**Background**

Small and mid-sized factories want to load machines, pack boxes and move parts on benches where people work, without a fence. They need a six-axis collaborative robot arm. We are a robot builder with our own milling, painting and assembly shop. We plan 800 arms a year at a middle price.

**Goals**

- Carry 10 kg at 1300 mm reach, measured with the arm straight from the shoulder axis to the last wrist axis.
- Turn the base and shoulder joints at 180°/s and the other four at 225°/s.
- Turn at least 360° either way at every joint except the elbow, which needs ±140°.
- Return to a taught point within ±0.1 mm.
- Hold the load in any pose when the power fails, with at least a third in hand.
- Stop on contact with a person, to ISO 10218-1.
- Show the arm's state all round the tool end, let a person guide it by hand from either side, and give the tool 24 V at 0.6 A.
- Let a technician change a joint's electronics without calibrating the arm again.

**Constraints**

- The arm weighs at most 42 kg, so that two people can mount it.
- IP54. No cable hangs outside between foot and tool.
- The stand has four M8 threads on a 180 mm circle and two 6 mm pins on the same circle, each 9° from one of two opposite threads. The foot and its connector stay within a 240 mm circle.
- The tool face follows ISO 9409-1-50-4-M6.
- A separate cabinet supplies 48 V, about 400 W on average, through one connector at the foot.
- The shop can't heat-treat aluminium castings, and its mill holds a fit of a few hundredths only if each piece is gauged.

# The design

**What 10 kg at 1300 mm asks of the shoulder**

The payload alone loads the shoulder with 10 × 9.81 × 1.3 = 128 N m. I estimate the arm's own weight at another 149 N m, so the shoulder holds about 277 N m. The elbow sees about 123 N m.

The straight arm is not quite the worst pose. If the wrist bends outward, the tool face lies √(126² + 113²) = 169 mm from the first wrist axis and 1343 mm from the shoulder. That brings the shoulder to about 281 N m and the elbow to about 127. The first wrist joint carries 10 × 9.81 × 0.169 = 17 N m of payload.

**Links side by side**

Forked joints with the links in one plane would spread the bearing load, but a fork stops its link long before a full turn. I set the links beside each other. The upper arm runs 186 mm beside the base axis and the forearm comes back to 38 mm. Their tubes, Ø110 and Ø85, pass with 148 − 55 − 42.5 = 50.5 mm between them.

The lengths are 608 mm, 566 mm and 126 mm, which makes 1300. The elbow is limited to ±160°. There the forearm's line still passes 608 × sin 20° = 208 mm from the shoulder axis, clear of the column's cap. No joint has a hard stop, so the controller also keeps a turned wrist off the upper arm and the forearm.

**One joint in three sizes**

A planetary gear with 3 arc minutes of play would let the tool move 1.1 mm at full reach. I use strain-wave gears with a built-in crossed roller bearing. The flexspline stands still and the circular spline drives the output, which gives 101:1.

A single size would simplify stock. But the large gear, motor and brake weigh 4.6 kg and the small ones 1.0 kg, so large units in the three wrist joints would add about 11 kg and break the mass limit. The medium joint can't hold the shoulder, nor the small one the elbow.

| Joints | Holding load | Rated / peak | Motor × 101, rated | Brake × 101 |
|---|---|---|---|---|
| Base, shoulder | 281 N m at the shoulder | 280 / 430 N m | 364 N m | 424 N m |
| Elbow | 127 N m | 130 / 200 N m | 172 N m | 202 N m |
| Three wrist joints | up to 17 N m plus the wrist | 40 / 70 N m | 56 N m | 71 N m |

The ratings need up to 77 % efficiency from the gears. At full speed the large motor turns at 3030 rev/min and the others at 3788. The brakes are set near the gears' peak torque, to spare the flexspline in an emergency stop. Gear friction adds to their grip, so the shock is still to be worked out against the gear's momentary limit.

**A hollow stack in a barrel**

From output to cap lie gear, motor, brake, encoders and drive board, all round a central passage for the cables. The gear sets the barrel: Ø142 in Ø150 leaves a 4 mm wall. In the medium housing the mouth's wall is down to 2.5 mm.

The rotor shaft is 42CrMo4, hardened and ground, because seals run on it and bearings are pressed onto it. The cable tube is bonded to the output flange and carries the output angle to the rear. One read head there sees both motor and output. The output's 20 bits resolve 2π × 1343 / 2²⁰ = 0.008 mm at the tool.

**Castings, tubes and a bend**

Milling 4800 housings a year from solid would waste most of the metal, and pressure dies for three sizes would cost much at this number. Housings, elbow and base are therefore gravity die cast in A356. The housings and elbow are cast on sand cores. They stay as cast: 430 N m over the large neck's section modulus of 90 cm³ is 4.8 MPa before the screw holes, and under 10 MPa even if these took half the section. Tripled for the holes' edges, that is under 30 MPa, against a yield of about 80 and a fatigue strength of about 50 as cast.

Long cast links would need long cores. I use 6063 tube with turned 6061 flanges welded in. The weld softens the tube to a yield of about 65 MPa. Peak torque bends the upper tube with 430 N m / 34 cm³ = 13 MPa and the forearm with 200 / 17.5 = 11 MPa, so for static strength no heat treatment is needed. The seams' fatigue isn't shown and has to be worked out from the load cycles.

The caps are moulded in PC-ABS. Flanges, brake plates and brackets are turned in 6061 and then milled or drilled.

**Couplings that close from outside**

Axial screws driven from outside would need a rim wider than the barrel. Each coupling is instead a spigot inside a neck, held by radial countersunk screws: 18 M5 in the large size. At peak torque each takes 430 / 0.0675 / 18 = 354 N. Where the torque bends the coupling, the worst takes up to twice that. The preload against slip, also of the smaller sizes' M3 screws, must be worked out before release. A dowel in a notch lets the coupling close one way only, and a silicone band hides the screws.

The fit is 0.04 mm on the diameter. That is finer than our mill holds unchecked, so each neck and welded spigot is gauged before its last lap. This costs labour.

**Keeping IP54 while everything turns**

A PTFE slide ring closes each turning seam. O-rings close the couplings and the base cover. The cap gaskets are foam, squeezed by about a third. Lip seals keep the grease inside the gear.

**Seven lengths of harness**

The average current is only 400 / 48 = 8 A, but the shoulder's peaks are several times that. The power pair is therefore 5 mm² as far as the elbow's board and 2 mm² beyond. The thinner pair has its own slow 15 A fuse on that board, as one that passes the shoulder's peaks can't protect it. It carries the wrist's rated 14 A, and its peaks of 21 A for short times. That leaves the fuse 1 A, so its derating in the warm housing is to be checked against the wrist's real average. A thin four-core lead carries data, logic supply and safety supply.

A finished section must pass the joints with a plug on. The trunk's upright plug is 9 × 17 mm, 19.2 across corners, in a 22 mm bore. The wrist's is 5.5 × 10 mm, 11.4 across corners, in 12 mm. The leads are gripped only at the rear of each joint, so the twist spreads along the section.

**The foot and the tool end**

Set outside the round of the Ø205 foot, a 30 mm connector would reach 133 mm from the axis and leave the 240 mm circle. On a flat 76 mm from the axis it reaches 107.

The tool head is a turned body and plate with a light ring clamped between them. It has two guide buttons, 60° to each side of the pin hole, and an M8 socket. The plate is held by six M3 screws. To carry 70 N m by friction, each needs about 1.9 kN of preload at a friction of 0.15. That is much for an M3 button head.

**Building and servicing**

Each joint is built and run in on the bench, and its zero is set on the output dowel. The arm then grows from the base: a harness section goes through, and its coupling closes. Tool head, grommets and caps come last.

For service the cap comes off and the board lifts from its own spacers. The bracket with the read head, which stores the zero, stays put. The threads for gear and brake plate lie only 3 to 5 mm from the barrel's inner wall, so the deep ones need long drills and a jig.

**Check against the brief**

- Payload and reach: the length is met at 1300 mm. The shoulder has 3 N m in hand with the arm straight, on estimated masses, so this is to be tested. With the wrist bent outward it passes its rating by about 1 N m, which it may do only for short times. A load held off the tool face adds to this, and soon takes the elbow past its 130 N m too. This stays open: the links must get lighter or both joints need a higher rating, unless the buyer agrees to a load chart.
- Speed: to be tested under load; it depends on gear efficiency.
- Range: met at the joints, ±360° and ±160°. On a bench or column the stand ends the shoulder's turn earlier.
- Repeatability: to be tested.
- Holding without power: met on estimated masses, 424 / 281 = 1.5 at the shoulder and 1.6 at the elbow, against the 1.33 asked. The first wrist joint has 71 / 17 = 4 before the wrist's own few kilograms. Freeing a brake by hand needs a 48 V source. The arm may pin someone when the mains fail, so the cabinet has a battery and a hold-to-run button that frees one brake at a time, while a helper holds the arm up.
- Contact and ISO 10218-1: missed until the speed limits are set and tested and the safety circuit is analysed. Contact is judged from motor current and the two encoders; there is no torque sensor. The standard also asks that no single fault defeats the stop. With one read head for both encoders that isn't shown, and the safety circuit needs its own analysis. At full reach the shoulder alone moves the tool face at π × 1.343 = 4.2 m/s, and with the arm folded it still swings the elbow at π × 0.608 = 1.9. Near people the controller must hold both to speeds found from measured contact forces, which costs cycle time.
- Guide buttons: met, one on each side. The light's evenness all round and the 24 V supply at 0.6 A are to be tested.
- Change of electronics: met for the drive board, missed for the read head. A new read head needs its zero set again; may that stay a workshop job? This is a question for the buyer.
- Mass: met, 37.8 of 42 kg.
- IP54: to be tested. Cables inside: met, and their life in torsion is to be tested.
- Stand, foot circle and tool face: met, with the holes on 180 and 50 mm circles as asked, and 2 × 107 = 214 of 240 mm at the foot. The plate screws' grip is to be tested; if they slip, socket-head screws must replace the button heads, and will stand 1.2 mm out of their counterbores.
- Supply: one 48 V connector, met; the 400 W average is to be tested.
- Price: not costed.

**To do next**

The model that follows lacks the speed limits; the battery and the button stand in its notes. All four points hold up its release.

1. Measure the contact forces and set the limits.
2. Try the brake release on a loaded arm with the mains off.
3. Get the buyer's answer on the read head and on a load chart.
4. Work out the coupling screws' preload and analyse the safety circuit.

design.py (build123d, millimetres) builds the pieces and their assembly, and ends with product, the parts list, where each made piece names the folder of its shop programs. Its other words: bodies: what moves as one, the first standing still; joins: how the copies of a body hold; joints: a tree, each at 0 in the pose drawn; couples: gears, screws, belts and cables; cables: drawn only; order: each copy with the way it comes from, and how far; show: about six seconds of the product at work; stands: false if it is held, hung or bolted down; mounted: what a wall, door or bench holds; yearly: how many are made in a year; spec: the ratings, loads, sizes and flows of such a product; drives: what moves each axis; tools: tool points with their payload. Part 1 of 3:

FILE: design.py
"""Six-axis collaborative arm, 10 kg at 1300 mm: six hollow strain-wave joints in three sizes, two tubes and an elbow bend."""

import math
from bisect import bisect
from collections import defaultdict
from dataclasses import dataclass
from functools import cache
from itertools import accumulate, pairwise

from build123d import *


# ---- Axes
SHOULDER_HEIGHT = 165
UPPER_ARM = 608
FOREARM = 566
TOOL_REACH = 113
UPPER_LEAN = -43  # from upright, toward +x
FOREARM_LEAN = 47
PIN_ANGLE = 240  # of the tool flange's pin hole, from +y about +x
RATIO = 101  # 200 teeth on the fixed flexspline, 202 on the circular spline

# ---- Common to all joints
EDGE = 0.5  # lead-in chamfer
SEAM = 0.5  # running gap between a housing and the next neck
SLIP = 0.04  # on the diameter of a spigot or pilot, H7/g6; a milled one is gauged before its last lap
BOND = 0.06  # on the diameter of a bonded seat
TIGHT = 0.01  # on the diameter of a bearing seat, k5 or N6; shoulders hold each ring in place
REGISTER = 0.01  # on the diameter of an H6/h5 fit, which centres the wave generator or lets a bearing ring slide
FLAT_PLAY = 0.08  # off the rotor shaft's flats, which only drive: the round seat between them centres each hub
BAND, BAND_GRIP = 1.5, 0.5  # a seam band's thickness, and how far it is stretched
PORT_LESS = 0.25  # a side port's radius under its barrel's, so that the blend runs all round
SLANT = 20  # of the cap's seam
GASKET, GASKET_FREE = 1.45, 2  # the gap along the axis and the foam in it, squeezed by 32 %
CAP_WALL, CAP_DRAFT, CAP_SECTIONS = 2.5, 0.6, 28
BEAD, BEAD_HEIGHT = 1.2, 3.5  # round the cap's rim
WELL, WELL_WALL, CAP_FLOOR = 6.4, 1.5, 6.5  # for a cap screw's head
WASHER_D, WASHER = 6, 0.5  # seals an M3 screw's hole
CAP_FOOT, CAP_SEAT = 6.6, 7
BOSS = 4.5  # radius of a cap screw's boss in the housing
CHAMBER_CORNER = 8.5
WINDOW_WIDTH, WINDOW_HEIGHT = 20, 18  # cable way into the side port
CUP_STEP = 1.5  # the cored part of a port lies so far inside its bore
SINK = 0.2  # of a coupling screw's head
STRETCH = 2  # under a thin plate the thread starts so far down its hole, which leaves the screw over a diameter to stretch
CORD, GROOVE_WIDTH, GROOVE_DEPTH = 1.5, 2, 1.15  # O-ring
SEAL_STEP, SEAL_PLAY, RAMP = 0.5, 0.1, 30  # a coupling's O-ring passes the screw holes clear, and rides up a ramp into a narrower bore
KEY_PLAY = 0.02  # of a dowel in the notch or hole that it clocks
DOWEL_D, DOWEL_LENGTH = 3, 10
GEAR_CORD, GEAR_GROOVE, GEAR_GROOVE_DEPTH = 1, 1.5, 0.75  # the O-rings at both faces of the gear
GEAR_CHANNEL = 16  # width of the housing's recess for one of them, which a groove cutter can't reach
RIM_TOP, RIM_GAP = 4.6, 0.3  # the output flange's rim in the housing's mouth
SLIDE_RING, SLIDE_GROOVE, SLIDE_DEPTH, SLIDE_SQUEEZE = 2.3, 2.2, 2.45, 0.3  # the seam's seal: height in the mouth; its groove, from the bore
WEB = 6  # between gear and motor
GEAR_FACE = 5  # where the circular spline meets the output flange
TEETH = 1  # the flexspline's toothed rim
CLIP_FACE = GEAR_FACE + 2.5  # where the circlip meets the wave generator
SEAL_WIDTH, SEAL_LIP = 4, 1.5
BEARING_WIDTH, TUBE_BEARING_WIDTH = 7, 4
TUBE_WALL = 1.5  # of the cable tube, at its seats
SHIM = 1  # behind the rear bearing, which takes the wave generator's thrust
GEAR_SCREWS, OUTPUT_SCREWS = 12, 16  # the hat-type gear's own hole patterns
PLATE, PLATE_PILOT, PLATE_FLOOR = 6, 2, 1.5  # brake plate
PLATE_SCREW, PLATE_THREAD = 4, 10  # hold the brake plate in all sizes
BRACKET, SPACER, BOARD = 5, 5, 1.6  # thicknesses
READ_HEAD, READ_GAP = 3.5, 0.5
SET_SCREW, SET_SCREW_LENGTH, SET_ANGLE = 2.5, 3, 180  # in the hub of each encoder ring, reached over the rim's low side
TAIL_FLOAT = 0.5  # between the output ring and the cable tube's bearing
GROMMET_LIP = 1.5
BUSH, BUSH_DEPTH, BUSH_GRIP, BUSH_WALL = 6, 2, 0.4, 1  # length, depth in the cable tube, oversize, wall
SPACER_ANGLES, SPACER_THREAD = (90, 210, 330), 4
FOOT_ANGLES, FOOT_SPREAD = (24, 144, 264), 6  # of the bracket's feet, and of the screw and the dowel from a foot's middle
LEG_ANGLES = (127, 180, 233)  # of the bridge's three legs on the board
PAD, PAD_FREE = 15, 5.5  # heat pad under each leg
BRAKE_ANGLES = (30, 150, 270)  # also the read head's screws
PORT_LEAD, BORE_LEAD, BRAKE_LEAD, MOTOR_LEAD, ENCODER_LEAD = 0, 45, 120, 180, 285  # where each lead meets the board
PLUGS = {"Trunk plug": (16, 17, 9), "Upright trunk plug": (9, 17, 9), "Harness plug": (12, 12, 6), "Upright plug": (5.5, 10, 7), "Large motor plug": (13, 17, 8), "Motor plug": (10, 12, 6),
         "Two-pole plug": (8, 6, 5), "Six-pole plug": (6, 10, 5)}  # length, width, height; an upright plug passes its joint's cable tube
PINS = {"Trunk plug": [*((-11, y, 3.2, 7) for y in (-4.8, 4.8)), *((-3, 2 * k - 3, 0.8, 1.4) for k in range(4))],
        "Upright trunk plug": [*((-6.3, y, 3.2, 7) for y in (-4.8, 4.8)), *((-1, 2 * k - 3, 0.8, 1.4) for k in range(4))],
        "Harness plug": [*((-8.5, y, 2, 3.6) for y in (-3.4, 3.4)), *((-4, 2 * k - 3, 0.8, 1.4) for k in range(4))],
        "Upright plug": [*((-3.9, y, 2, 3.6) for y in (-3.2, 3.2)), *((-0.7, 1.5 * k - 2.25, 0.65, 1.1) for k in range(4))],
        "Large motor plug": [(-7, y, 2.8, 4.6) for y in (-5.4, 0, 5.4)], "Motor plug": [(-6, y, 2, 3.2) for y in (-3.8, 0, 3.8)],
        "Two-pole plug": [(-5, y, 0.8, 1.4) for y in (-1, 1)], "Six-pole plug": [(-4, 1.5 * k - 3.75, 0.65, 1.1) for k in range(6)]}  # x and y from the mouth, hole, pad
INNER_MOUTH, TOOL_MOUTH = 10.5, 22  # radius of the mouths that look inward
THIN_WIRE, FINE_WIRE, PAIR = 1.4, 0.9, (-1, 1)
WIRE, BEND_RADIUS = 2.4, 7.5
NOTCH_DEPTH, NOTCH_CORNER = 8, 3.5  # for the motor's leads
FUSE, FUSE_CIRCLE = (5.3, 16, 5.3), 60  # of the wrist's 48 V, on the elbow's board: its size, and where it lies

PITCH = {2.5: 0.45, 3: 0.5, 4: 0.7, 5: 0.8, 6: 1.0}
CLEAR = {2.5: 2.9, 3: 3.4, 4: 4.5, 5: 5.5}


@dataclass(frozen=True)
class Gauge:
    """One weight of harness: two power leads with the four-core lead between them."""

    wire: float
    bend: float
    plug: str
    upright: str
    grommet: str
    board_bore: float

    pitch = property(lambda g: (g.wire + WIRE) / 2 + 0.3)
    grommet_d = property(lambda g: g.board_bore + 2 * GROMMET_LIP)


TRUNK = Gauge(3.6, 11, "Trunk plug", "Upright trunk plug", "Trunk grommet", 22)  # 5 mm2, from the base to the elbow's board
BRANCH = Gauge(WIRE, 8, "Harness plug", "Upright plug", "Grommet", 18)  # 2 mm2, to the wrist


@dataclass(frozen=True)
class Size:
    """One size of joint. Its pieces stand along z from the housing's output end, with the side port toward +x."""

    name: str
    d: float  # barrel
    centre: float  # of the side port, along the barrel
    port: float  # from the barrel's axis to the port's shoulder
    band: float
    blend: float
    seam: float  # of the cap, above the centre
    cap_rows: tuple  # the cap's profile above the centre: x and z on the far side, x and z on the port side
    cap_circle: float
    cap_angles: tuple
    port_d: float
    screw: float  # in the gear
    neck_screw: float  # in the coupling
    screws: int  # in the coupling
    screw_line: float  # of these, from the neck's end
    pin: tuple  # that clocks the coupling: diameter, length
    screw_lengths: tuple  # coupling, gear, output
    mouth_d: float
    gear: int
    gear_d: float
    gear_circle: float
    spline_d: float
    spline_circle: float
    spline_width: float
    flex_d: float
    flex_flange: float
    roller_width: float
    gear_rings: tuple  # mean diameters of the O-rings at the circular spline and at the flexspline
    flange_floor: float
    tube_d: float
    tube_bearing_d: float
    shaft_bore: float
    nose_d: float
    nose_seal_d: float
    drive_d: float  # under the wave generator and the brake
    flats: float  # across those in the two hubs
    clip: tuple  # groove diameter, thickness
    journal_d: float
    seal_d: float
    bearing_d: float
    rotor_d: float
    stator_d: float
    stack: float
    winding: float
    chamber_d: float
    plate_circle: float
    ear: float
    ear_angles: tuple
    brake_d: float
    brake_height: float
    foot: float  # width of the bracket's feet
    spacer_circle: float
    board_d: float
    window: float  # above the centre
    rating: tuple  # N m rated (the motor through the gear, within its average-torque limit), N m peak, degrees a second
    bore_gauge: Gauge
    port_gauge: Gauge
    motor: str
    motor_plug: str
    motor_mouth: float  # radius of its front
    lead: float  # of the motor, over its insulation: 3.3, 2 and 0.75 mm2
    notch: float  # for the three leads, in the brake plate
    brake: str  # through the gear it holds at least 1.5 times the load, and slips at the gear's peak torque
    grams: tuple  # the gear's five parts; stator, rotor; brake, disc

    r = property(lambda s: s.d / 2)
    neck = property(lambda s: s.band - SEAM)
    neck_d = property(lambda s: s.d - 2 * BAND)
    spigot = property(lambda s: s.band + 3.5)
    land = property(lambda s: s.band - 1.6)  # depth of a neck's bore before its ramp
    tip_d = property(lambda s: s.port_d - 2 * SEAL_STEP - SEAL_PLAY)  # of a spigot, at its O-ring
    pin_depth = property(lambda s: s.pin[1] + 1 - (s.neck_d - s.port_d) / 2)  # in the spigot
    pin_notch = property(lambda s: 1.5 * s.pin[0] + 0.5)  # its depth in the neck's end
    offset = property(lambda s: s.centre + s.band + s.port)  # between the axes of two coupled joints
    spline_end = property(lambda s: GEAR_FACE + s.spline_width)
    roller_end = property(lambda s: s.spline_end + 1 + s.roller_width)
    gear_seat = property(lambda s: s.roller_end + s.flex_flange)
    cam_end = property(lambda s: s.spline_end + 4)
    front_bearing = property(lambda s: s.gear_seat + SEAL_LIP + SEAL_WIDTH + 0.5)
    web_top = property(lambda s: s.front_bearing + BEARING_WIDTH)
    stator_seat = property(lambda s: s.web_top + 1.5 + s.winding)
    plate_seat = property(lambda s: s.stator_seat + s.stack + s.winding + 2.5)
    plate_top = property(lambda s: s.plate_seat + PLATE)
    rear_bearing = property(lambda s: s.plate_top - PLATE_FLOOR - SHIM - BEARING_WIDTH)
    hub_start = property(lambda s: s.plate_top - 2)
    hub_end = property(lambda s: s.plate_top + s.brake_height + 0.5)
    shaft_end = property(lambda s: s.hub_end + 4)
    bracket = property(lambda s: s.plate_top + s.brake_height + 11)
    ring_top = property(lambda s: s.bracket - READ_HEAD - READ_GAP)
    board = property(lambda s: s.bracket + BRACKET + SPACER)
    shaft_flats = property(lambda s: s.flats - FLAT_PLAY)
    rotor_seat_d = property(lambda s: s.journal_d + 3)
    brake_circle = property(lambda s: s.brake_d - 7)
    foot_circle = property(lambda s: (s.brake_d + 2 + s.board_d) / 2)
    head_circle = property(lambda s: s.nose_d + 27)
    riser = property(lambda s: s.chamber_d / 2 - 4.5)  # radius at which the harness passes the brake
    leg_circle = property(lambda s: 0.8 * s.board_d - 20)

    def rim(self, x):
        """Height of the housing's slanted rim at x."""
        return self.centre + self.seam + x * math.tan(math.radians(SLANT))


LARGE = Size(
    name="Large", d=150, centre=87, port=81, band=18, blend=8, seam=56,
    cap_rows=((-74.3, 48, 74.8, 86), (-71, 64, 74.2, 89.5), (-63, 77, 72, 91.8), (-50, 85.5, 66, 92.8), (-32, 91, 56, 93.6), (-10, 93.8, 38, 94.2), (10, 94.3, 22, 94.3)),
    cap_circle=134, cap_angles=(30, 90, 150, 210, 270, 330),
    port_d=135, screw=5, neck_screw=5, screws=18, screw_line=10.5, pin=(4, 12), screw_lengths=(12, 35, 40), mouth_d=143,
    gear=32, gear_d=142, gear_circle=132, spline_d=110, spline_circle=100, spline_width=14, flex_d=80, flex_flange=4, roller_width=22, gear_rings=(88, 123), flange_floor=-14,
    tube_d=25, tube_bearing_d=32, shaft_bore=28, nose_d=32, nose_seal_d=42, drive_d=38, flats=35, clip=(36, 1.75), journal_d=40, seal_d=47, bearing_d=52,
    rotor_d=76, stator_d=120, stack=25, winding=7, chamber_d=141, plate_circle=131, ear=20, ear_angles=(60, 120, 240, 300),
    brake_d=90, brake_height=24, foot=26, spacer_circle=102, board_d=112, window=36, bore_gauge=TRUNK, port_gauge=TRUNK,
    rating=(280, 430, 180), motor="48 V 1150 W, 3.6 N m rated, 7 N m peak", motor_plug="Large motor plug", motor_mouth=51.5, lead=3.8, notch=14,
    brake="48 V 10 W, 4.2 N m", grams=((225, 400, 340, 800, 830), (1000, 380), (540, 110)))
MEDIUM = Size(
    name="Medium", d=116, centre=64, port=66, band=11, blend=7, seam=49,
    cap_rows=((-57.2, 51, 57.8, 74), (-56, 72, 57.3, 79), (-54.5, 82, 56, 83), (-49, 87.5, 51, 86), (-38, 91, 38, 89), (-26, 92.5, 16, 91.8), (-16, 92.6, -4, 92.6)),
    cap_circle=102, cap_angles=(35, 140, 250),
    port_d=103, screw=4, neck_screw=3, screws=18, screw_line=6, pin=(DOWEL_D, DOWEL_LENGTH), screw_lengths=(10, 30, 30), mouth_d=111,
    gear=25, gear_d=110, gear_circle=102, spline_d=85, spline_circle=77, spline_width=10, flex_d=61, flex_flange=3, roller_width=18, gear_rings=(68, 94), flange_floor=-10,
    tube_d=20, tube_bearing_d=27, shaft_bore=22, nose_d=25, nose_seal_d=32, drive_d=28, flats=26, clip=(26.6, 1.5), journal_d=30, seal_d=37, bearing_d=42,
    rotor_d=56, stator_d=90, stack=20, winding=6, chamber_d=109, plate_circle=100, ear=14, ear_angles=(90, 205, 305),
    brake_d=72, brake_height=19, foot=20, spacer_circle=80, board_d=88, window=35, bore_gauge=BRANCH, port_gauge=TRUNK,
    rating=(130, 200, 225), motor="48 V 670 W, 1.7 N m rated, 3 N m peak", motor_plug="Motor plug", motor_mouth=41.5, lead=2.8, notch=12,
    brake="48 V 7 W, 2 N m", grams=((115, 170, 145, 400, 400), (500, 200), (290, 60)))
SMALL = Size(
    name="Small", d=94, centre=58.5, port=57.5, band=10, blend=10, seam=33.5,
    cap_rows=((-46.3, 38, 46.8, 54.5), (-45.5, 58, 46.4, 59.5), (-44.6, 67, 45.4, 64.5), (-40, 71.8, 41, 67.6), (-31, 73.8, 29, 71.2), (-21, 74.5, 12, 73.8), (-13, 74.5, -3, 74.5)),
    cap_circle=80, cap_angles=(45, 140, 250),
    port_d=82, screw=3, neck_screw=3, screws=12, screw_line=5, pin=(DOWEL_D, DOWEL_LENGTH), screw_lengths=(10, 25, 25), mouth_d=88,
    gear=17, gear_d=80, gear_circle=74, spline_d=60, spline_circle=54, spline_width=6.5, flex_d=42, flex_flange=2.5, roller_width=15, gear_rings=(47, 67), flange_floor=-9,
    tube_d=15, tube_bearing_d=21, shaft_bore=17, nose_d=20, nose_seal_d=26, drive_d=22, flats=20.4, clip=(21, 1.2), journal_d=25, seal_d=32, bearing_d=37,
    rotor_d=43, stator_d=70, stack=14, winding=4, chamber_d=87, plate_circle=78, ear=10, ear_angles=(90, 205, 305),
    brake_d=54, brake_height=14, foot=16, spacer_circle=60, board_d=68, window=23, bore_gauge=BRANCH, port_gauge=BRANCH,
    rating=(40, 70, 225), motor="48 V 220 W, 0.55 N m rated, 1.1 N m peak", motor_plug="Motor plug", motor_mouth=31.5, lead=2, notch=12,
    brake="48 V 5 W, 0.7 N m", grams=((58, 55, 42, 195, 180), (220, 80), (135, 30)))

# ---- Base
BASE_D, BASE_FLAT, FOOT = 205, 76, 15
BASE_TOP = SHOULDER_HEIGHT - LARGE.centre - LARGE.band
BASE_DRAFT = 2
BOLT_CIRCLE, BOLT_HOLE, SPOT_FACE, SPOT_DEPTH = 180, 9, 18, 1
DOWEL, DOWEL_ANGLE, SLOT_PLAY = 6, 36, 1
POCKET, POCKET_CORNER = 49.5, 15  # from the centre lines to a bolt pocket's walls
RELIEF, RELIEF_WIDTH = 2, 86  # between the four feet
FACET = ((33, -BASE_FLAT, BASE_TOP), (47, -60, BASE_TOP), (47, -BASE_FLAT, 42))  # bevel at each end of the connector's pad
BASE_ROOM, BASE_OPENING, BASE_SHELF = 122, 80, 5
COVER_D, COVER, COVER_SEAT, COVER_THREAD = 146, 2, 5.5, 9
COVER_CIRCLE, COVER_SCREWS, COVER_SEAL = 138, 8, 127  # the last is the middle of its O-ring
EARTH_RADIUS, TAG, TAG_LENGTH, TAG_BARREL = 47, 1, 15, 4.4  # the earth screw under the shelf, and its tag
INLET_HEIGHT, INLET_HOLE, INLET_SCREWS = 28, 20, 30  # Han 3A bulkhead pattern
INLET_PLATE, INLET_NECK, INLET_LENGTH = 5, 17, 30

# ---- Elbow and tubes
ELBOW_LEG, ELBOW_OUTER, ELBOW_INNER = 73, 101, 7
ELBOW_WALL = 5
UPPER_TUBE_D, UPPER_TUBE_WALL = 110, 4
FOREARM_TUBE_D, FOREARM_TUBE_WALL = 85, 3.5
SOCKET, SOCKET_PLAY = 8, 0.3  # a flange's lip inside its tube
SHOULDER_BAND = 22.5
COLLAR_RISE, COLLAR_BORE = 5, 92
COLLAR_SEAT = 89  # floor of the groove that holds the collar's lip


@dataclass(frozen=True)
class TubeEnd:
    """A flange between a neck and a tube, along z from the neck's end."""

    size: Size
    tube_d: float
    wall: float
    covered: float  # of its rim, by the band
    rim_d: float
    rim: float
    flare: float  # height of the cone from rim to tube
    round: float
    length: float


SHOULDER_END = TubeEnd(LARGE, UPPER_TUBE_D, UPPER_TUBE_WALL, SHOULDER_BAND - LARGE.neck, LARGE.d, 1.2, 16, 14, 34)
ELBOW_END = TubeEnd(MEDIUM, UPPER_TUBE_D, UPPER_TUBE_WALL, 0, MEDIUM.d, 2, 3.5, 5, 20)
ROOT_END = TubeEnd(MEDIUM, FOREARM_TUBE_D, FOREARM_TUBE_WALL, COLLAR_RISE - BAND, COLLAR_BORE, 2.7, 3.5, 4, 22)
WRIST_END = TubeEnd(SMALL, FOREARM_TUBE_D, FOREARM_TUBE_WALL, 0, SMALL.d, 2, 5, 6, 20)
UPPER_TUBE = UPPER_ARM - LARGE.port - LARGE.neck - MEDIUM.port - MEDIUM.neck - SHOULDER_END.length - ELBOW_END.length
FOREARM_TUBE = FOREARM - ELBOW_LEG - MEDIUM.neck - SMALL.port - SMALL.neck - ROOT_END.length - WRIST_END.length

# ---- Tool head, along z from its rear face, with the pin hole toward +x. The face is ISO 9409-1-50-4-M6.
HEAD = TOOL_REACH - SMALL.centre - SMALL.band
SPIGOT_D, SPIGOT, RECESS_D, RECESS = 63, 6.5, 31.5, 6.5
TOOL_CIRCLE, TOOL_THREAD, TOOL_THREAD_DEPTH, PIN_D, PIN_DEPTH = 50, 6, 8, 6, 6
RING_START, RING_END, RING_D, RING_BORE, RING_SEAT = 27.5, 34, 96, 90, 89.2
RING_GASKET, RING_GASKET_FREE = 0.7, 1  # foam on both faces of the light ring, squeezed by 30 %
HEAD_BORE, HEAD_PILOT, HEAD_THREAD = 74, 2, 9.5
HEAD_DOWEL_CIRCLE, HEAD_DOWEL_ANGLE, HEAD_DOWEL_PROUD = 82, 38.5, 2.2  # the pilot centres the plate, and one dowel in a radial slot clocks it
HEAD_SLOT_CORNER = 1.4
HEAD_SCREW_CIRCLE, HEAD_SCREW_ANGLES = 83, range(30, 360, 60)
HEAD_SCREW_SEAT = (6.2, 35.7)  # counterbore and its floor
LIGHT_WINDOW = 24
PORT_HEIGHT = 12
BUTTON_ANGLES, BUTTON_D, BUTTON_THREAD, BUTTON_PITCH, BUTTON_SEAT = (60, 300), 16, 12, 0.75, 46
SOCKET_ANGLE, SOCKET_D, SOCKET_THREAD, SOCKET_PITCH, SOCKET_SEAT = 180, 13, 10, 1, 46
SOCKET_NOSE_D, SOCKET_NOSE = 11, 7.5
SERVICE_LOOP = 7.5  # radius of the turn in each lead, which lets the tool plate lift 50 clear
TOOL_BOARD_D, TOOL_BOARD_CIRCLE, TOOL_BOARD_ANGLES, TOOL_BOARD_THREAD = 70, 50, (30, 150, 270), 7

UP = (Align.CENTER, Align.CENTER, Align.MIN)


# ---- Features that several pieces use
def section(*corners):
    """Half a section for a revolve about z. A corner is (radius, z); a third value chamfers it or, if negative, rounds it."""
    points = []
    for before, corner, after in zip([corners[-1], *corners], corners, [*corners[1:], corners[0]]):
        here = Vector(*corner[:2])
        if len(corner) > 2 and corner[2] > 0:
            points += [here + (Vector(*other[:2]) - here).normalized() * corner[2] for other in (before, after)]
        else:
            points.append(here)
    face = Face(Wire.make_polygon(points))
    for r, z, radius in (corner for corner in corners if len(corner) > 2 and corner[2] < 0):
        face = face.fillet_2d(-radius, [face.vertices().sort_by_distance((r, z, 0))[0]])
    return Plane.XZ * face


def rod(d, z0, z1, mode=Mode.ADD):
    with Locations((0, 0, z0)):
        Cylinder(d / 2, z1 - z0, align=UP, mode=mode)


def hole(d, z0, z1):
    rod(d, min(z0, z1), max(z0, z1), Mode.SUBTRACT)


def tapped(d, z, depth):
    """A blind thread from z, upward or (negative depth) downward, with its drill three pitches deeper."""
    hole(d, z, z + depth)
    hole(d - PITCH[d], z, z + depth + math.copysign(3 * PITCH[d], depth))


def tapped_deep(d, z, depth):
    """The same, with its mouth opened to the clearance size."""
    tapped(d, z, depth)
    hole(CLEAR[d], z, z + math.copysign(STRETCH, depth))


def reamed(d, z, depth):
    """A blind dowel hole from z, upward or (negative depth) downward, with its drill a little deeper."""
    hole(d, z, z + depth)
    hole(round(d - 0.2, 1), z, z + depth + math.copysign(0.6, depth))


def around(circle, angles, z=0):
    return [Rot(0, 0, angle) * Pos(circle / 2, 0, z) for angle in angles]


def evenly(count):
    return [(k + 0.5) * 360 / count for k in range(count)]


def outward(d, angles, z):
    """Places on a diameter, with their z pointing away from the axis."""
    return [place * Rot(0, 90, 0) for place in around(d, angles, z)]


def coupling_screws(s):
    """The radial screws of a coupling, seen from the neck's end with z leaving the neck."""
    return outward(s.neck_d - 2 * SINK, evenly(s.screws), -s.screw_line)


def coupling_seats(s, mouth):
    """Countersunk holes through a neck, and the notch in its end for the spigot's pin."""
    head, shank, floor = 1.12 * s.neck_screw, CLEAR[s.neck_screw] / 2, (s.port_d - s.neck_d) / 2 - 1
    seat = Solid.revolve(section((0, floor), (shank, floor), (shank, shank - head), (head + 2 * SINK, 2 * SINK), (0, 2 * SINK)), 360, Axis.Z)
    add([mouth * place * seat for place in coupling_screws(s)], mode=Mode.SUBTRACT)
    with Locations(mouth * Pos(s.port_d / 2 - 1, 0, -s.pin_notch)):
        Box((s.neck_d - s.port_d) / 2 + 2, s.pin[0] + KEY_PLAY, s.pin_notch, align=(Align.MIN, Align.CENTER, Align.MIN), mode=Mode.SUBTRACT)


def coupling_depth(s):
    return round(s.screw_lengths[0] - (s.neck_d - s.port_d) / 2 + SINK + 1.5 * PITCH[s.neck_screw], 1)


def pin_place(s, z=0):
    """The mouth of the pin's hole in a spigot whose shoulder lies at z, between two screws."""
    return outward(s.port_d, [0], z - s.pin[0])[0]


def coupling_threads(s, z=0):
    """The tapped holes and the pin's hole of a spigot whose shoulder lies at z."""
    with Locations(*outward(s.port_d, evenly(s.screws), z - s.screw_line)):
        tapped(s.neck_screw, 0, -coupling_depth(s))
    with Locations(pin_place(s, z)):
        reamed(s.pin[0] - TIGHT, 0, -s.pin_depth)


def port_bore(s):
    r, seal, ramp = s.port_d / 2, s.port_d / 2 - SEAL_STEP, SEAL_STEP / math.tan(math.radians(RAMP))
    return section((0, -s.spigot - 1), (seal, -s.spigot - 1), (seal, -s.land - ramp), (r, -s.land), (r, -EDGE), (r + EDGE, 0), (0, 0))


def spigot_corners(s, z=0):
    """A coupling's spigot with the O-ring groove in its narrower tip, from its free end to the shoulder at z."""
    r, tip, groove, step = (s.port_d - SLIP) / 2, s.tip_d / 2, z - s.spigot + 1.5, z - s.land + 0.2
    return [(tip, z - s.spigot, EDGE), (tip, groove), (tip - GROOVE_DEPTH, groove), (tip - GROOVE_DEPTH, groove + GROOVE_WIDTH), (tip, groove + GROOVE_WIDTH), (tip, step), (r, step, 0.3), (r, z)]


def side_port(s):
    """The end of a housing's neck."""
    return Plane((s.port + s.neck, 0, s.centre), x_dir=(0, 0, 1), z_dir=(1, 0, 0)).location


def slanted(s, lift=0):
    return Plane((0, 0, s.rim(0) + lift), x_dir=Vector(1, 0, 0).rotate(Axis.Y, -SLANT), z_dir=Vector(0, 0, 1).rotate(Axis.Y, -SLANT))


def cap_seats(s):
    """Where the cap's feet stand, each in a spot face just under the slanted rim."""
    return [Pos(p.position.X, p.position.Y, round(s.rim(p.position.X - CAP_SEAT / 2) - 0.5, 1)) for p in around(s.cap_circle, s.cap_angles)]


# ---- Housings and caps
@cache
def housing_skin(s):
    """The barrel and its side port, blended, both longer than the housing."""
    with BuildPart() as skin:
        with Locations(Rot(0, 0, 180)):
            rod(s.d, -20, 2 * s.d)
        with Locations(Pos(0, 0, s.centre) * Rot(0, 90, 0)):
            rod(s.d - 2 * PORT_LESS, 0, s.d)
        fillet(skin.edges().filter_by(lambda e: e.geom_type not in (GeomType.LINE, GeomType.CIRCLE)), s.blend)
    return skin.part


def chamber_outline(s, stock=0):
    """The room round brake and encoders: a circle that sweeps in round the boss of each cap screw."""
    wall, boss, corner, circle = s.chamber_d / 2 - stock, BOSS + stock, CHAMBER_CORNER - stock, s.cap_circle / 2
    spread = math.degrees(math.acos((circle**2 + (wall - corner) ** 2 - (boss + corner) ** 2) / (2 * circle * (wall - corner))))
    polar = lambda r, angle: Vector(r, 0).rotate(Axis.Z, angle)
    arcs = []
    for angle, following in pairwise([*s.cap_angles, s.cap_angles[0] + 360]):
        touch = [polar(circle, angle) + (polar(wall - corner, angle + way * spread) - polar(circle, angle)).normalized() * boss for way in (-1, 1)]
        arcs += [Edge.make_tangent_arc(polar(wall, angle - spread), polar(1, angle - spread + 90), touch[0]),
                 Edge.make_three_point_arc(touch[0], polar(circle - boss, angle), touch[1]),
                 Edge.make_tangent_arc(polar(wall, angle + spread), polar(1, angle + spread - 90), touch[1]),
                 Edge.make_three_point_arc(polar(wall, angle + spread), polar(wall, (angle + following) / 2), polar(wall, following - spread))]
    return Face(Wire(arcs))


@cache
def port_cup(s, length):
    """The cored hollow of the side port: its floor is the barrel, and a window leads the cables in."""
    with BuildPart() as cup:
        with Locations(Pos(0, 0, s.centre) * Rot(0, 90, 0)):
            rod(s.port_d - 2 * CUP_STEP, round(0.72 * s.r), length)
        with Locations(Rot(0, 0, 180)):
            hole(s.d, -20, 2 * s.d)
        with BuildSketch(Plane.YZ.offset(s.stator_d / 2 + 2)):
            with Locations((0, s.centre + s.window)):
                RectangleRounded(WINDOW_WIDTH, WINDOW_HEIGHT, 6)
        extrude(amount=s.r - s.stator_d / 2)
    return cup.part


def gear_channel(s):
    """Outer radius of the recess in which the flexspline's O-ring lies, against its wall."""
    return (s.gear_rings[1] + GEAR_CORD) / 2


def gear_bore(s):
    pilot, wall, floor = (s.gear_d + REGISTER) / 2, gear_channel(s), s.gear_seat + GEAR_GROOVE_DEPTH
    return section((0, 0), (s.mouth_d / 2 + EDGE, 0), (s.mouth_d / 2, EDGE), (s.mouth_d / 2, s.spline_end), (pilot, s.spline_end, 0.4), (pilot, s.gear_seat),
                   (wall, s.gear_seat), (wall, floor), (wall - GEAR_CHANNEL, floor), (wall - GEAR_CHANNEL, s.gear_seat), (0, s.gear_seat))


def motor_bore(s):
    stator, bearing = (s.stator_d + BOND) / 2, (s.bearing_d + REGISTER) / 2
    return section((0, s.gear_seat), (s.seal_d / 2 - 2, s.gear_seat), (s.seal_d / 2 - 2, s.gear_seat + SEAL_LIP), (s.seal_d / 2, s.gear_seat + SEAL_LIP),
                   (s.seal_d / 2, s.front_bearing, 0.3), (bearing, s.front_bearing), (bearing, s.web_top, EDGE), (s.stator_d / 2 - 2, s.web_top), (s.stator_d / 2 - 2, s.stator_seat),
                   (stator, s.stator_seat), (stator, s.plate_seat - 0.4), (stator + 0.4, s.plate_seat), (0, s.plate_seat))


def web_recess(s, top=0):
    """Cored round the front bearing's hub, to keep the web thin."""
    hub, wall, floor = s.bearing_d / 2 + 4, s.stator_d / 2 - 3.5, s.gear_seat + WEB
    return section((hub, s.web_top + top), (hub, floor, -3), (wall, floor, -3), (wall, s.web_top + top))


@cache
def make_housing(s):
    with BuildPart() as housing:
        add(housing_skin(s))
        split(bisect_by=Plane.XY, keep=Keep.TOP)
        split(bisect_by=slanted(s), keep=Keep.BOTTOM)
        split(bisect_by=Plane.YZ.offset(s.port), keep=Keep.BOTTOM)
        with Locations(side_port(s)):
            rod(s.neck_d, -s.neck, 0)
        add(port_cup(s, s.d), mode=Mode.SUBTRACT)
        revolve(side_port(s) * port_bore(s), Axis((0, 0, s.centre), (1, 0, 0)), mode=Mode.SUBTRACT)
        revolve(gear_bore(s), Axis.Z, mode=Mode.SUBTRACT)
        revolve(motor_bore(s), Axis.Z, mode=Mode.SUBTRACT)
        revolve(web_recess(s), Axis.Z, mode=Mode.SUBTRACT)
        extrude(Pos(0, 0, s.plate_seat) * chamber_outline(s), s.d, dir=(0, 0, 1), mode=Mode.SUBTRACT)
        with Locations(*around(s.gear_circle, evenly(GEAR_SCREWS))):
            tapped(s.screw, s.gear_seat, gear_thread(s))
        with Locations(*around(s.plate_circle, s.ear_angles)):
            tapped(PLATE_SCREW, s.plate_seat, -PLATE_THREAD)
        with Locations(*cap_seats(s)):
            hole(CAP_SEAT, 0, 10)
            tapped(3, 0, -7)
        coupling_seats(s, side_port(s))
    return housing.part


def gear_thread(s):
    return s.screw_lengths[1] - s.roller_width - s.flex_flange + 1.5


def oval(a, b, plane, seam=45):
    """An ellipse as two splines, which loft to light faces."""
    point = lambda t: plane.from_local_coords((a * math.sin(t), b * math.cos(t)))
    way = lambda t: plane.x_dir * (a * math.cos(t)) - plane.y_dir * (b * math.sin(t))
    halves = [[start + k * math.pi / 10 for k in range(11)] for start in map(math.radians, (seam, seam + 180))]
    return Wire([Edge.make_spline([point(t) for t in half], [way(half[0]), way(half[-1])], parameters=half, scale=False) for half in halves])


def slanted_disc(x0, z0, x1, z1):
    """The section of a cap between two points of its profile: a circle, seen along the axis."""
    chord = Vector(x1 - x0, 0, z1 - z0)
    plane = Plane(((x0 + x1) / 2, 0, (z0 + z1) / 2), x_dir=chord, z_dir=chord.cross(Vector(0, 1, 0)))
    return oval(chord.length / 2, (x1 - x0) / 2, plane, 100)


def rim_disc(s, r, lift):
    return slanted_disc(-r, s.rim(-r) + lift, r, s.rim(r) + lift)


def between(a, b, t):
    return tuple(p + (q - p) * t for p, q in zip(a, b))


def even(rows, count):
    """So many rows at even steps along a profile."""
    way = [0, *accumulate(math.dist(a, b) for a, b in pairwise(rows))]
    steps = [(at, bisect(way, at) - 1) for at in (way[-1] * k / (count - 1) for k in range(count - 1))]
    return [*(between(rows[k], rows[k + 1], (at - way[k]) / (way[k + 1] - way[k])) for at, k in steps), rows[-1]]


@cache
def cap_dome(s, wall=0):
    """The cap's dome, or with a wall the room under it; both start a little under the rim."""
    rows = [(-s.r, s.rim(-s.r) - 1, s.r, s.rim(s.r) - 1), *((x0, z0 + s.centre, x1, z1 + s.centre) for x0, z0, x1, z1 in s.cap_rows)]
    for _ in range(5):
        rows = [rows[0], *(between(a, b, t) for a, b in pairwise(rows) for t in (0.25, 0.75)), rows[-1]]
    narrow = 1 - wall / s.r
    return Solid.make_loft([slanted_disc(x0 * narrow, z0 - wall, x1 * narrow, z1 - wall) for x0, z0, x1, z1 in even(rows, CAP_SECTIONS)])


@cache
def cap_outside(s):
    with BuildPart() as outside:
        loft([Face(rim_disc(s, s.r + out, lift)) for out, lift in ((BEAD, 0), (BEAD, BEAD_HEIGHT), (-1.5, BEAD_HEIGHT + 1.8))], ruled=True)
        add(cap_dome(s))
        split(bisect_by=slanted(s, GASKET), keep=Keep.TOP)
    return outside.part


@cache
def cap_bosses(s):
    """A boss round each screw's well, run into the wall."""
    with BuildPart() as boss:
        with BuildSketch(Plane.XY.offset(-8)):
            SlotCenterPoint((8, 0), (0, 0), WELL + 2 * WELL_WALL - 0.2)
        extrude(amount=0.7 * s.d, taper=-CAP_DRAFT)
    posts = [seat * Rot(0, 0, angle) * boss.part for seat, angle in zip(cap_seats(s), s.cap_angles)]
    return [(post & cap_dome(s, CAP_WALL / 2)).split(slanted(s, GASKET), Keep.TOP) for post in posts]


def cap_feet(s):
    return [seat * Solid.make_cone(CAP_FOOT / 2, CAP_FOOT / 2 + 0.1, 5) for seat in cap_seats(s)]


def cap_wells(s):
    top, flare = CAP_FLOOR + 0.6 * s.d, 0.6 * s.d * math.tan(math.radians(CAP_DRAFT))
    well = Solid.revolve(section((0, -0.5), (CLEAR[3] / 2, -0.5), (CLEAR[3] / 2 + 0.07, CAP_FLOOR), (WELL / 2, CAP_FLOOR), (WELL / 2 + flare, top), (0, top)), 360, Axis.Z)
    return [seat * well for seat in cap_seats(s)]


@cache
def make_cap(s):
    with BuildPart() as cap:
        add(cap_outside(s))
        add(cap_dome(s, CAP_WALL), mode=Mode.SUBTRACT)
        add(cap_bosses(s))
        add(cap_feet(s))
        add(cap_wells(s), mode=Mode.SUBTRACT)
    return cap.part


def gasket_radii(s):
    """Outer and inner half axes of a cap's gasket, lying flat."""
    stretch = 1 / math.cos(math.radians(SLANT))
    return [(r * stretch, r) for r in (s.r + 0.3, s.chamber_d / 2 + 0.5)]


@cache
def make_gasket(s):
    outer, inner = gasket_radii(s)
    with BuildPart() as gasket:
        with BuildSketch():
            Ellipse(*outer)
            Ellipse(*inner, mode=Mode.SUBTRACT)
        extrude(amount=GASKET_FREE)
    return gasket.part


@cache
def make_band(s, length=None):
    """The rubber band over a coupling's screws, along z from the neck's shoulder."""
    length, bore = length or s.neck, s.neck_d / 2 - BAND_GRIP
    with BuildPart() as band:
        revolve(section((bore, 0), (s.r, 0, -0.5), (s.r, length, -0.5), (bore, length)), Axis.Z)
    return band.part


@cache
def make_collar():
    """The band at the forearm's root, which also covers the flange and snaps into its groove."""
    s, top, bore = MEDIUM, MEDIUM.neck + COLLAR_RISE, MEDIUM.neck_d / 2 - BAND_GRIP
    with BuildPart() as collar:
        revolve(section((bore, 0), (s.r, 0, -0.5), (s.r, top, -2), (COLLAR_SEAT / 2 - BAND_GRIP, top), (COLLAR_SEAT / 2 - BAND_GRIP, top - BAND), (bore, top - BAND)), Axis.Z)
    return collar.part


# ---- Base, with its flat toward -y
def base_mouth():
    return Pos(0, 0, BASE_TOP + LARGE.neck)


def bolt_places(z=0):
    return around(BOLT_CIRCLE, evenly(4), z)


def dowel_places():
    """The locating hole, and the slot opposite."""
    return around(BOLT_CIRCLE, (DOWEL_ANGLE, 180 + DOWEL_ANGLE))


@cache
def base_outside(stock=0):
    """The flared foot with the connector's pad and the four bolt pockets; stock lies on what is machined."""
    lean = math.tan(math.radians(BASE_DRAFT))
    with BuildPart() as foot:
        revolve(section((0, -stock), (BASE_D / 2 + stock * lean, -stock), (BASE_D / 2 - FOOT * lean, FOOT), (LARGE.r, BASE_TOP), (0, BASE_TOP)), Axis.Z)
        with BuildPart() as pad:
            with Locations((0, -BASE_FLAT - 2 * stock, FOOT)):
                Box(2 * POCKET + 8, BASE_FLAT, BASE_TOP - FOOT, align=(Align.CENTER, Align.MIN, Align.MIN))
            a, b, c = map(Vector, FACET)
            facet = Plane(a, z_dir=(c - a).cross(b - a))
            split(bisect_by=facet, keep=Keep.BOTTOM)
            split(bisect_by=Plane((-a.X, a.Y, a.Z), z_dir=(-facet.z_dir.X, facet.z_dir.Y, facet.z_dir.Z)), keep=Keep.BOTTOM)
            split(bisect_by=Plane.XZ.offset(POCKET + 2), keep=Keep.TOP)
        with BuildSketch(Plane.XY.offset(FOOT)):
            with GridLocations(2 * POCKET + 80, 2 * POCKET + 80, 2, 2):
                RectangleRounded(80, 80, POCKET_CORNER)
        extrude(amount=BASE_TOP, taper=-1, mode=Mode.SUBTRACT)
        split(bisect_by=Plane((0, -BASE_FLAT - stock / 2, BASE_TOP), z_dir=(0, -BASE_TOP, stock)), keep=Keep.BOTTOM)
    return foot.part


@cache
def base_hollows(start=0):
    """The room under the shelf, and three pockets that keep the wall even."""
    lean, shelf = math.tan(math.radians(BASE_DRAFT)), base_shelf() - BASE_SHELF
    with BuildPart() as hollows:
        revolve(section((COVER_D / 2 + 4 + start * lean, start), (BASE_D / 2 - 7 - start * lean, start), (BASE_D / 2 - 7.5, FOOT - 2), (COVER_D / 2 + 5.5, BASE_TOP - 20, -1.5)), Axis.Z)
        with BuildSketch(Plane.XY.offset(start)):
            Rectangle(2 * BASE_D, 2 * (POCKET - 10 - start * lean))
            Rectangle(2 * (POCKET - 10 - start * lean), BASE_D, align=(Align.CENTER, Align.MIN))
        extrude(amount=BASE_TOP, taper=BASE_DRAFT, mode=Mode.INTERSECT)
        revolve(section((0, start), (BASE_ROOM / 2 - start * lean, start), (BASE_ROOM / 2 - shelf * lean, shelf, -4), (0, shelf)), Axis.Z)
    return hollows.part


def base_shelf():
    return BASE_TOP + LARGE.neck - LARGE.spigot - 1


def earth_place():
    return Plane((EARTH_RADIUS, 0, base_shelf() - BASE_SHELF), x_dir=(0, -1, 0), z_dir=(0, 0, -1)).location


def inlet_place():
    return Plane((0, -BASE_FLAT, INLET_HEIGHT), x_dir=(1, 0, 0), z_dir=(0, -1, 0)).location


@cache
def make_base():
    with BuildPart() as base:
        add(base_outside())
        rod(LARGE.neck_d, BASE_TOP, BASE_TOP + LARGE.neck)
        add(base_hollows(), mode=Mode.SUBTRACT)
        revolve(base_mouth() * port_bore(LARGE), Axis.Z, mode=Mode.SUBTRACT)
        hole(BASE_OPENING, 0, BASE_TOP)
        with PolarLocations(0, 2, angular_range=180):
            Box(2 * BASE_D, RELIEF_WIDTH, RELIEF, align=UP, mode=Mode.SUBTRACT)
        hole(COVER_D + 1, 0, COVER_SEAT)
        with BuildSketch(Plane.XY.offset(COVER_SEAT)):
            Circle((COVER_SEAL + GROOVE_WIDTH) / 2)
            Circle((COVER_SEAL - GROOVE_WIDTH) / 2, mode=Mode.SUBTRACT)
        extrude(amount=GROOVE_DEPTH, mode=Mode.SUBTRACT)
        with Locations(*around(COVER_CIRCLE, evenly(COVER_SCREWS))):
            tapped_deep(3, COVER_SEAT, COVER_THREAD)
        with Locations(earth_place()):
            hole(4, 0, -BASE_SHELF)
        with Locations(*bolt_places()):
            hole(BOLT_HOLE, 0, FOOT)
            hole(SPOT_FACE, FOOT - SPOT_DEPTH, FOOT + 1)
        pin, slot = dowel_places()
        with Locations(pin):
            hole(DOWEL, 0, FOOT)
        with BuildSketch():
            with Locations(slot):
                SlotCenterToCenter(SLOT_PLAY, DOWEL)
        extrude(amount=FOOT, mode=Mode.SUBTRACT)
        with Locations(inlet_place()):
            hole(INLET_HOLE, 0, -18)
            with GridLocations(INLET_SCREWS, 0, 2, 1):
                tapped(3, 0, -8)
        coupling_seats(LARGE, base_mouth())
    return base.part


@cache
def make_base_cover():
    with BuildPart() as cover:
        rod(COVER_D, 0, COVER)
        with Locations(*around(COVER_CIRCLE, evenly(COVER_SCREWS))):
            hole(CLEAR[3], 0, COVER)
    return cover.part


@cache
def make_cover_seal():
    with BuildPart() as ring:
        Torus(COVER_SEAL / 2, CORD / 2)
    return ring.part


@cache
def make_earth_tag():
    with BuildPart() as tag:
        with BuildSketch():
            Circle(4)
            Rectangle(TAG_LENGTH - 5, 3.5, align=(Align.MIN, Align.CENTER))
            Circle(2.15, mode=Mode.SUBTRACT)
        extrude(amount=TAG)
        with Locations(Pos(0, 0, TAG_BARREL / 2 + 0.1) * Rot(0, 90, 0)):
            rod(TAG_BARREL, TAG_LENGTH - 7, TAG_LENGTH)
    return tag.part


@cache
def make_inlet():
    """Bulkhead connector of size Han 3A: flange, ribbed neck, hood with its locking lugs and latch, and an insert of two power pins, four small ones and earth."""
    with BuildPart() as inlet:
        with BuildSketch() as flange:
            Polygon((22.5, 0), (15, 16), (-15, 16), (-22.5, 0), (-15, -16), (15, -16), align=None)
            fillet(flange.vertices(), 5)
        extrude(amount=INLET_PLATE)
        with BuildSketch():
            RectangleRounded(22, 24, 3)
        extrude(amount=INLET_NECK)
        with BuildSketch(Plane.XZ.offset(7), Plane.XZ.offset(-7)):
            Polygon((-16, INLET_PLATE), (16, INLET_PLATE), (11, INLET_NECK), (-11, INLET_NECK), align=None)
        extrude(amount=1.2, both=True)
        with BuildSketch(Plane.XY.offset(INLET_NECK)):
            RectangleRounded(24, 27, 3)
        extrude(amount=INLET_LENGTH - INLET_NECK)
        with Locations(Pos(0, 0, 21) * Rot(90, 0, 0)):
            rod(5, -15.5, 15.5)
        with BuildSketch(Plane.YZ.offset(7)):
            Polygon((-13, INLET_NECK + 2), (-13, INLET_LENGTH), (-18, INLET_LENGTH), (-18, INLET_LENGTH - 3), align=None)
        extrude(amount=2)
        rod(INLET_HOLE - 2, -8, 0)
        with BuildSketch(Plane.XY.offset(INLET_LENGTH)):
            RectangleRounded(20, 23, 2)
        extrude(amount=-9, mode=Mode.SUBTRACT)
        with Locations((5, 0), (-5, 0), (0, 7)):
            rod(4, INLET_LENGTH - 9, INLET_LENGTH - 2)
        with Locations((0, -7)), GridLocations(4, 0, 4, 1):
            rod(1.6, INLET_LENGTH - 9, INLET_LENGTH - 2)
        with GridLocations(INLET_SCREWS, 0, 2, 1):
            hole(CLEAR[3], 0, INLET_PLATE)
    return inlet.part


# ---- Elbow: one leg along z to the joint, one along x to the forearm
def elbow_mouths():
    reach = ELBOW_LEG + MEDIUM.neck
    return Pos(0, 0, reach), Plane((reach, 0, 0), x_dir=(0, 0, 1), z_dir=(1, 0, 0)).location


@cache
def elbow_bend(hollow=False):
    """Ellipses that fan round the inner corner, out to the outer radius; hollow gives the room inside."""
    s = MEDIUM
    pivot, shift, end_wall = s.r + ELBOW_INNER, ELBOW_INNER + 2 * s.r - ELBOW_OUTER, (s.d - s.port_d) / 2 + CUP_STEP
    sections = []
    for angle in (0, 6, 13, 21, 29, 37, 45, 53, 61, 69, 77, 84, 90):
        cos, sin = math.cos(math.radians(angle)), math.sin(math.radians(angle))
        outer = shift * (cos + sin) + math.sqrt(ELBOW_OUTER**2 - (shift * (cos - sin)) ** 2)
        if min(cos, sin) / max(cos, sin) < shift / (pivot + s.r):
            outer = (pivot + s.r) / max(cos, sin)
        wall = hollow * (ELBOW_WALL + (end_wall - ELBOW_WALL) * (1 + math.cos(math.pi * min(angle, 90 - angle, 30) / 30)) / 2)
        way = Vector(-cos, 0, -sin)
        plane = Plane(Vector(pivot, 0, pivot) + way * (outer + ELBOW_INNER) / 2, x_dir=-way, z_dir=(sin, 0, -cos))
        sections.append(oval((outer - ELBOW_INNER) / 2 - wall, s.r - wall, plane))
    straight = [ELBOW_LEG - pivot + past for past in ((0, 9, 18, 27, 36) if hollow else (0,))]
    return Solid.make_loft([*(Pos(0, 0, d) * sections[0] for d in straight[::-1]), *sections, *(Pos(d, 0, 0) * sections[-1] for d in straight)])


@cache
def make_elbow():
    s = MEDIUM
    with BuildPart() as elbow:
        add(elbow_bend())
        with Locations(*elbow_mouths()):
            rod(s.neck_d, -s.neck, 0)
        add(elbow_bend(True), mode=Mode.SUBTRACT)
        for mouth, axis in zip(elbow_mouths(), (Axis.Z, Axis.X)):
            revolve(mouth * port_bore(s), axis, mode=Mode.SUBTRACT)
            coupling_seats(s, mouth)
    return elbow.part


# ---- Tubes
@cache
def make_tube(d, wall, length):
    with BuildPart() as tube:
        rod(d, 0, length)
        hole(d - 2 * wall, 0, length)
    return tube.part


def make_upper_tube():
    return make_tube(UPPER_TUBE_D, UPPER_TUBE_WALL, UPPER_TUBE)


def make_forearm_tube():
    return make_tube(FOREARM_TUBE_D, FOREARM_TUBE_WALL, FOREARM_TUBE)


def flange_bore(end):
    """Leaves the coupling's threads blind, so that none passes the O-ring by."""
    s = end.size
    return s.port_d - 2 * math.ceil(coupling_depth(s) + 3 * PITCH[s.neck_screw] + 2.5)


def flange_section(end, stock=0):
    """Stock lies on the spigot and its shoulder until the flange is welded; the blank has no grooves yet."""
    s, tube, lip = end.size, end.tube_d / 2, end.tube_d / 2 - end.wall - SOCKET_PLAY / 2
    wide, narrow, top = flange_bore(end) / 2, lip - 2.5, end.covered + end.rim
    rough = (s.port_d - SLIP) / 2 + stock
    spigot = [(rough, -s.spigot, EDGE + rough - s.tip_d / 2), (rough, -stock)] if stock else spigot_corners(s)
    shoulder = [(s.neck_d / 2, -stock), (s.neck_d / 2, end.covered), (end.rim_d / 2, end.covered)] if end.covered else [(end.rim_d / 2, -stock)]
    if end is ROOT_END and not stock:
        shoulder[-1:] = (COLLAR_SEAT / 2, end.covered), (COLLAR_SEAT / 2, COLLAR_RISE), (end.rim_d / 2, COLLAR_RISE)
    inside = [(narrow, top + end.flare - 3), (wide, top - 4)] if wide > narrow + 5 else [(narrow, top + end.flare), (wide, 0)]
    return section((wide, -s.spigot, EDGE), *spigot, *shoulder, (end.rim_d / 2, top), (tube, top + end.flare, -end.round), (tube, end.length),
                   (lip, end.length), (lip, end.length + SOCKET, EDGE), (narrow, end.length + SOCKET, EDGE), *inside)


@cache
def make_tube_flange(end):
    with BuildPart() as flange:
        revolve(flange_section(end), Axis.Z)
        coupling_threads(end.size)
    return flange.part


# ---- Tool head
def tool_mouth():
    return Pos(0, 0, -SMALL.neck) * Rot(180, 0, 0)


def head_dowel(z):
    return around(HEAD_DOWEL_CIRCLE, [HEAD_DOWEL_ANGLE], z)[0]

def head_slot():
    """The dowel's slot in the tool plate: close at its flanks, and free along the radius."""
    with BuildSketch(Plane(head_dowel(RING_END))) as slot:
        RectangleRounded(DOWEL_D + SLOT_PLAY, DOWEL_D + KEY_PLAY, HEAD_SLOT_CORNER)
    return slot.sketch


def tool_body_section():
    s, seat = SMALL, SMALL.spigot + 1 - SMALL.neck
    seal, ramp = s.port_d / 2 - SEAL_STEP, s.land - s.neck
    return section((s.port_d / 2, -s.neck, EDGE), (s.neck_d / 2, -s.neck), (s.neck_d / 2, 0), (s.r, 0, EDGE), (s.r, RING_START - RING_GASKET), (RING_SEAT / 2, RING_START - RING_GASKET),
                   (RING_SEAT / 2, RING_END, 0.3), (HEAD_BORE / 2, RING_END, EDGE), (HEAD_BORE / 2, seat), (seal, seat), (seal, ramp + SEAL_STEP / math.tan(math.radians(RAMP))), (s.port_d / 2, ramp))


def head_ports():
    """Place, spot face, thread and pitch of each button and of the tool socket."""
    return [*((place, BUTTON_D + 1, BUTTON_THREAD, BUTTON_PITCH) for place in outward(2 * BUTTON_SEAT, BUTTON_ANGLES, PORT_HEIGHT)),
            (outward(2 * SOCKET_SEAT, [SOCKET_ANGLE], PORT_HEIGHT)[0], SOCKET_D + 1, SOCKET_THREAD, SOCKET_PITCH)]


@cache
def make_tool_body():
    with BuildPart() as body:
        revolve(tool_body_section(), Axis.Z)
        with Locations(*around(HEAD_SCREW_CIRCLE, range(0, 360, 60), RING_START - RING_GASKET)):
            Box(20, LIGHT_WINDOW, 10, align=UP, mode=Mode.SUBTRACT)
        with Locations(*around(HEAD_SCREW_CIRCLE, HEAD_SCREW_ANGLES)):
            tapped_deep(3, RING_END, -HEAD_THREAD)
        with Locations(head_dowel(RING_END)):
            reamed(DOWEL_D - TIGHT, 0, HEAD_DOWEL_PROUD - DOWEL_LENGTH)
        for place, spot, thread, _ in head_ports():
            with Locations(place):
                hole(spot, 0, 5)
                hole(thread, 0, -12)
        coupling_seats(SMALL, tool_mouth())
    return body.part


def tool_plate_section():
    pilot, face = (HEAD_BORE - SLIP) / 2, HEAD - SPIGOT
    return section((0, RING_END - HEAD_PILOT), (pilot, RING_END - HEAD_PILOT, EDGE), (pilot, RING_END), (RING_SEAT / 2, RING_END),
                   (RING_SEAT / 2, RING_END + RING_GASKET), (SMALL.r, RING_END + RING_GASKET), (SMALL.r, face, 1), (SPIGOT_D / 2, face),
                   (SPIGOT_D / 2, HEAD, 1), (RECESS_D / 2, HEAD, 1), (RECESS_D / 2, HEAD - RECESS), (0, HEAD - RECESS))


@cache
def make_tool_plate():
    with BuildPart() as plate:
        revolve(tool_plate_section(), Axis.Z)
        with Locations(*around(TOOL_CIRCLE, evenly(4))):
            tapped(TOOL_THREAD, HEAD, -TOOL_THREAD_DEPTH)
        with Locations((TOOL_CIRCLE / 2, 0)):
            hole(PIN_D, HEAD, HEAD - PIN_DEPTH)
            hole(PIN_D - 0.2, HEAD, HEAD - PIN_DEPTH - 0.8)
        with Locations(*around(HEAD_SCREW_CIRCLE, HEAD_SCREW_ANGLES)):
            hole(CLEAR[3], RING_END, HEAD)
            hole(HEAD_SCREW_SEAT[0], HEAD_SCREW_SEAT[1], HEAD)
        with Locations(*around(TOOL_BOARD_CIRCLE, TOOL_BOARD_ANGLES)):
            tapped(3, RING_END - HEAD_PILOT, TOOL_BOARD_THREAD)
        extrude(head_slot(), HEAD_DOWEL_PROUD + 0.2, mode=Mode.SUBTRACT)
    return plate.part


@cache
def make_light_ring():
    width = RING_END - RING_START
    with BuildPart() as ring:
        revolve(section((RING_BORE / 2, 0), (SMALL.r, 0), (RING_D / 2 + 0.2, width / 2, -2.5), (SMALL.r, width), (RING_BORE / 2, width), (RING_BORE / 2 - 0.06, width / 2)), Axis.Z)
    return ring.part


def ring_gasket_diameters():
    return SMALL.d - 0.2, RING_SEAT + 0.2


@cache
def make_ring_gasket():
    outside, bore = ring_gasket_diameters()
    with BuildPart() as gasket:
        rod(outside, 0, RING_GASKET_FREE)
        hole(bore, 0, RING_GASKET_FREE)
    return gasket.part


@cache
def make_button():
    with BuildPart() as button:
        revolve(section((0, -16), (5, -16), (5, -11), (BUTTON_THREAD / 2, -11), (BUTTON_THREAD / 2, 0), (BUTTON_D / 2, 0), (BUTTON_D / 2, 2.2, 0.8), (5.2, 2.2), (5.2, 1.4), (4.8, 1.4), (4.8, 2.8, 0.4), (0, 2.8)), Axis.Z)
    return button.part


@cache
def make_tool_socket():
    with BuildPart() as socket:
        revolve(section((0, -14), (3, -14), (3, -10), (SOCKET_THREAD / 2, -10), (SOCKET_THREAD / 2, 0), (SOCKET_D / 2, 0), (SOCKET_D / 2, 1.5, EDGE), (SOCKET_NOSE_D / 2, 1.5),
                        (SOCKET_NOSE_D / 2, SOCKET_NOSE, 1), (4, SOCKET_NOSE), (4, 1), (2.7, 1), (2.7, SOCKET_NOSE - 1), (0, SOCKET_NOSE - 1)), Axis.Z)
    return socket.part


# ---- Inside a joint: all of it. Each piece stands where it lies in its joint.
def output_flange_section(s):
    skirt, pocket, tube = (s.spline_d + SLIP) / 2, s.spline_d / 2 + 0.5, s.tube_d / 2
    rim, floor, low, high = s.mouth_d / 2 - RIM_GAP, s.mouth_d / 2 - SLIDE_DEPTH, SLIDE_RING - SLIDE_GROOVE / 2, SLIDE_RING + SLIDE_GROOVE / 2
    return section((pocket, -SEAM - s.spigot, EDGE), *spigot_corners(s, -SEAM), (rim, -SEAM), (rim, low), (floor, low), (floor, high), (rim, high), (rim, RIM_TOP, EDGE), (s.spline_d / 2 + 3, RIM_TOP),
                   (s.spline_d / 2 + 3, GEAR_FACE + 2, EDGE), (skirt, GEAR_FACE + 2, EDGE), (skirt, GEAR_FACE), (s.flex_d / 2 + TEETH, GEAR_FACE), (s.flex_d / 2 + TEETH, SEAL_WIDTH / 2),
                   (s.nose_seal_d / 2, SEAL_WIDTH / 2, 0.3), (s.nose_seal_d / 2, -SEAL_WIDTH / 2), (tube, -SEAL_WIDTH / 2, 0.3), (tube, s.flange_floor, EDGE), (pocket, s.flange_floor))


@cache
def make_output_flange(s):
    with BuildPart() as flange:
        revolve(output_flange_section(s), Axis.Z)
        with Locations(*around(s.spline_circle, evenly(OUTPUT_SCREWS))):
            hole(CLEAR[s.screw], s.flange_floor, GEAR_FACE)
        with BuildSketch(Plane.XY.offset(GEAR_FACE)):
            Circle((s.gear_rings[0] + GEAR_GROOVE) / 2)
            Circle((s.gear_rings[0] - GEAR_GROOVE) / 2, mode=Mode.SUBTRACT)
        extrude(amount=-GEAR_GROOVE_DEPTH, mode=Mode.SUBTRACT)
        coupling_threads(s, -SEAM)
    return flange.part


def cable_tube_section(s):
    """The rear end slides in its bearing, so that the crossed rollers alone locate the output."""
    r, bore, shoulder, end = s.tube_d / 2, s.tube_d / 2 - TUBE_WALL, s.shaft_end + 0.5, s.bracket + BRACKET
    return section((bore, s.flange_floor, 0.4), (r - BOND / 2, s.flange_floor, 0.4), (r - BOND / 2, -SEAL_WIDTH / 2), (r + 0.5, -SEAL_WIDTH / 2),
                   (r + 0.5, shoulder), (r - REGISTER / 2, shoulder), (r - REGISTER / 2, end, 0.4), (bore, end, 0.4))


@cache
def make_cable_tube(s):
    with BuildPart() as tube:
        revolve(cable_tube_section(s), Axis.Z)
    return tube.part


def shaft_section(s):
    bore, nose, drive, journal, seat = (d / 2 for d in (s.shaft_bore, s.nose_d, s.drive_d, s.journal_d + TIGHT, s.rotor_seat_d))
    cam, clip = CLIP_FACE, s.clip[0] / 2
    return section((bore, -1.5), (nose, -1.5, 0.4), (nose, 2.5), (drive, 2.5, 0.3), (drive, cam - s.clip[1] - 0.1), (clip, cam - s.clip[1] - 0.1), (clip, cam), (drive, cam),
                   (drive, s.cam_end), (journal, s.cam_end, 0.3), (journal, s.web_top), (seat + 1, s.web_top, 0.3),
                   (seat + 1, s.stator_seat), (seat, s.stator_seat), (seat, s.rear_bearing, 0.3), (journal, s.rear_bearing), (journal, s.hub_start, 0.3), (drive, s.hub_start),
                   (drive, s.hub_end, 0.3), (nose, s.hub_end), (nose, s.shaft_end, 0.4), (bore, s.shaft_end))


def flat_spans(s):
    """Where the shaft has two flats: under the wave generator and under the brake's hub."""
    return (2.5, s.cam_end), (s.hub_start, s.hub_end)


@cache
def make_rotor_shaft(s):
    with BuildPart() as shaft:
        revolve(shaft_section(s), Axis.Z)
        for z0, z1 in flat_spans(s):
            with Locations((s.shaft_flats / 2 + 2, 0, z0), (-s.shaft_flats / 2 - 2, 0, z0)):
                Box(4, s.drive_d, z1 - z0, align=UP, mode=Mode.SUBTRACT)
    return shaft.part


def flatted_bore(s, z0, z1, play):
    with BuildSketch(Plane.XY.offset(z0)) as bore:
        Circle((s.drive_d + play) / 2)
        Rectangle(s.flats, s.d, mode=Mode.INTERSECT)
    extrude(bore.sketch, z1 - z0, mode=Mode.SUBTRACT)
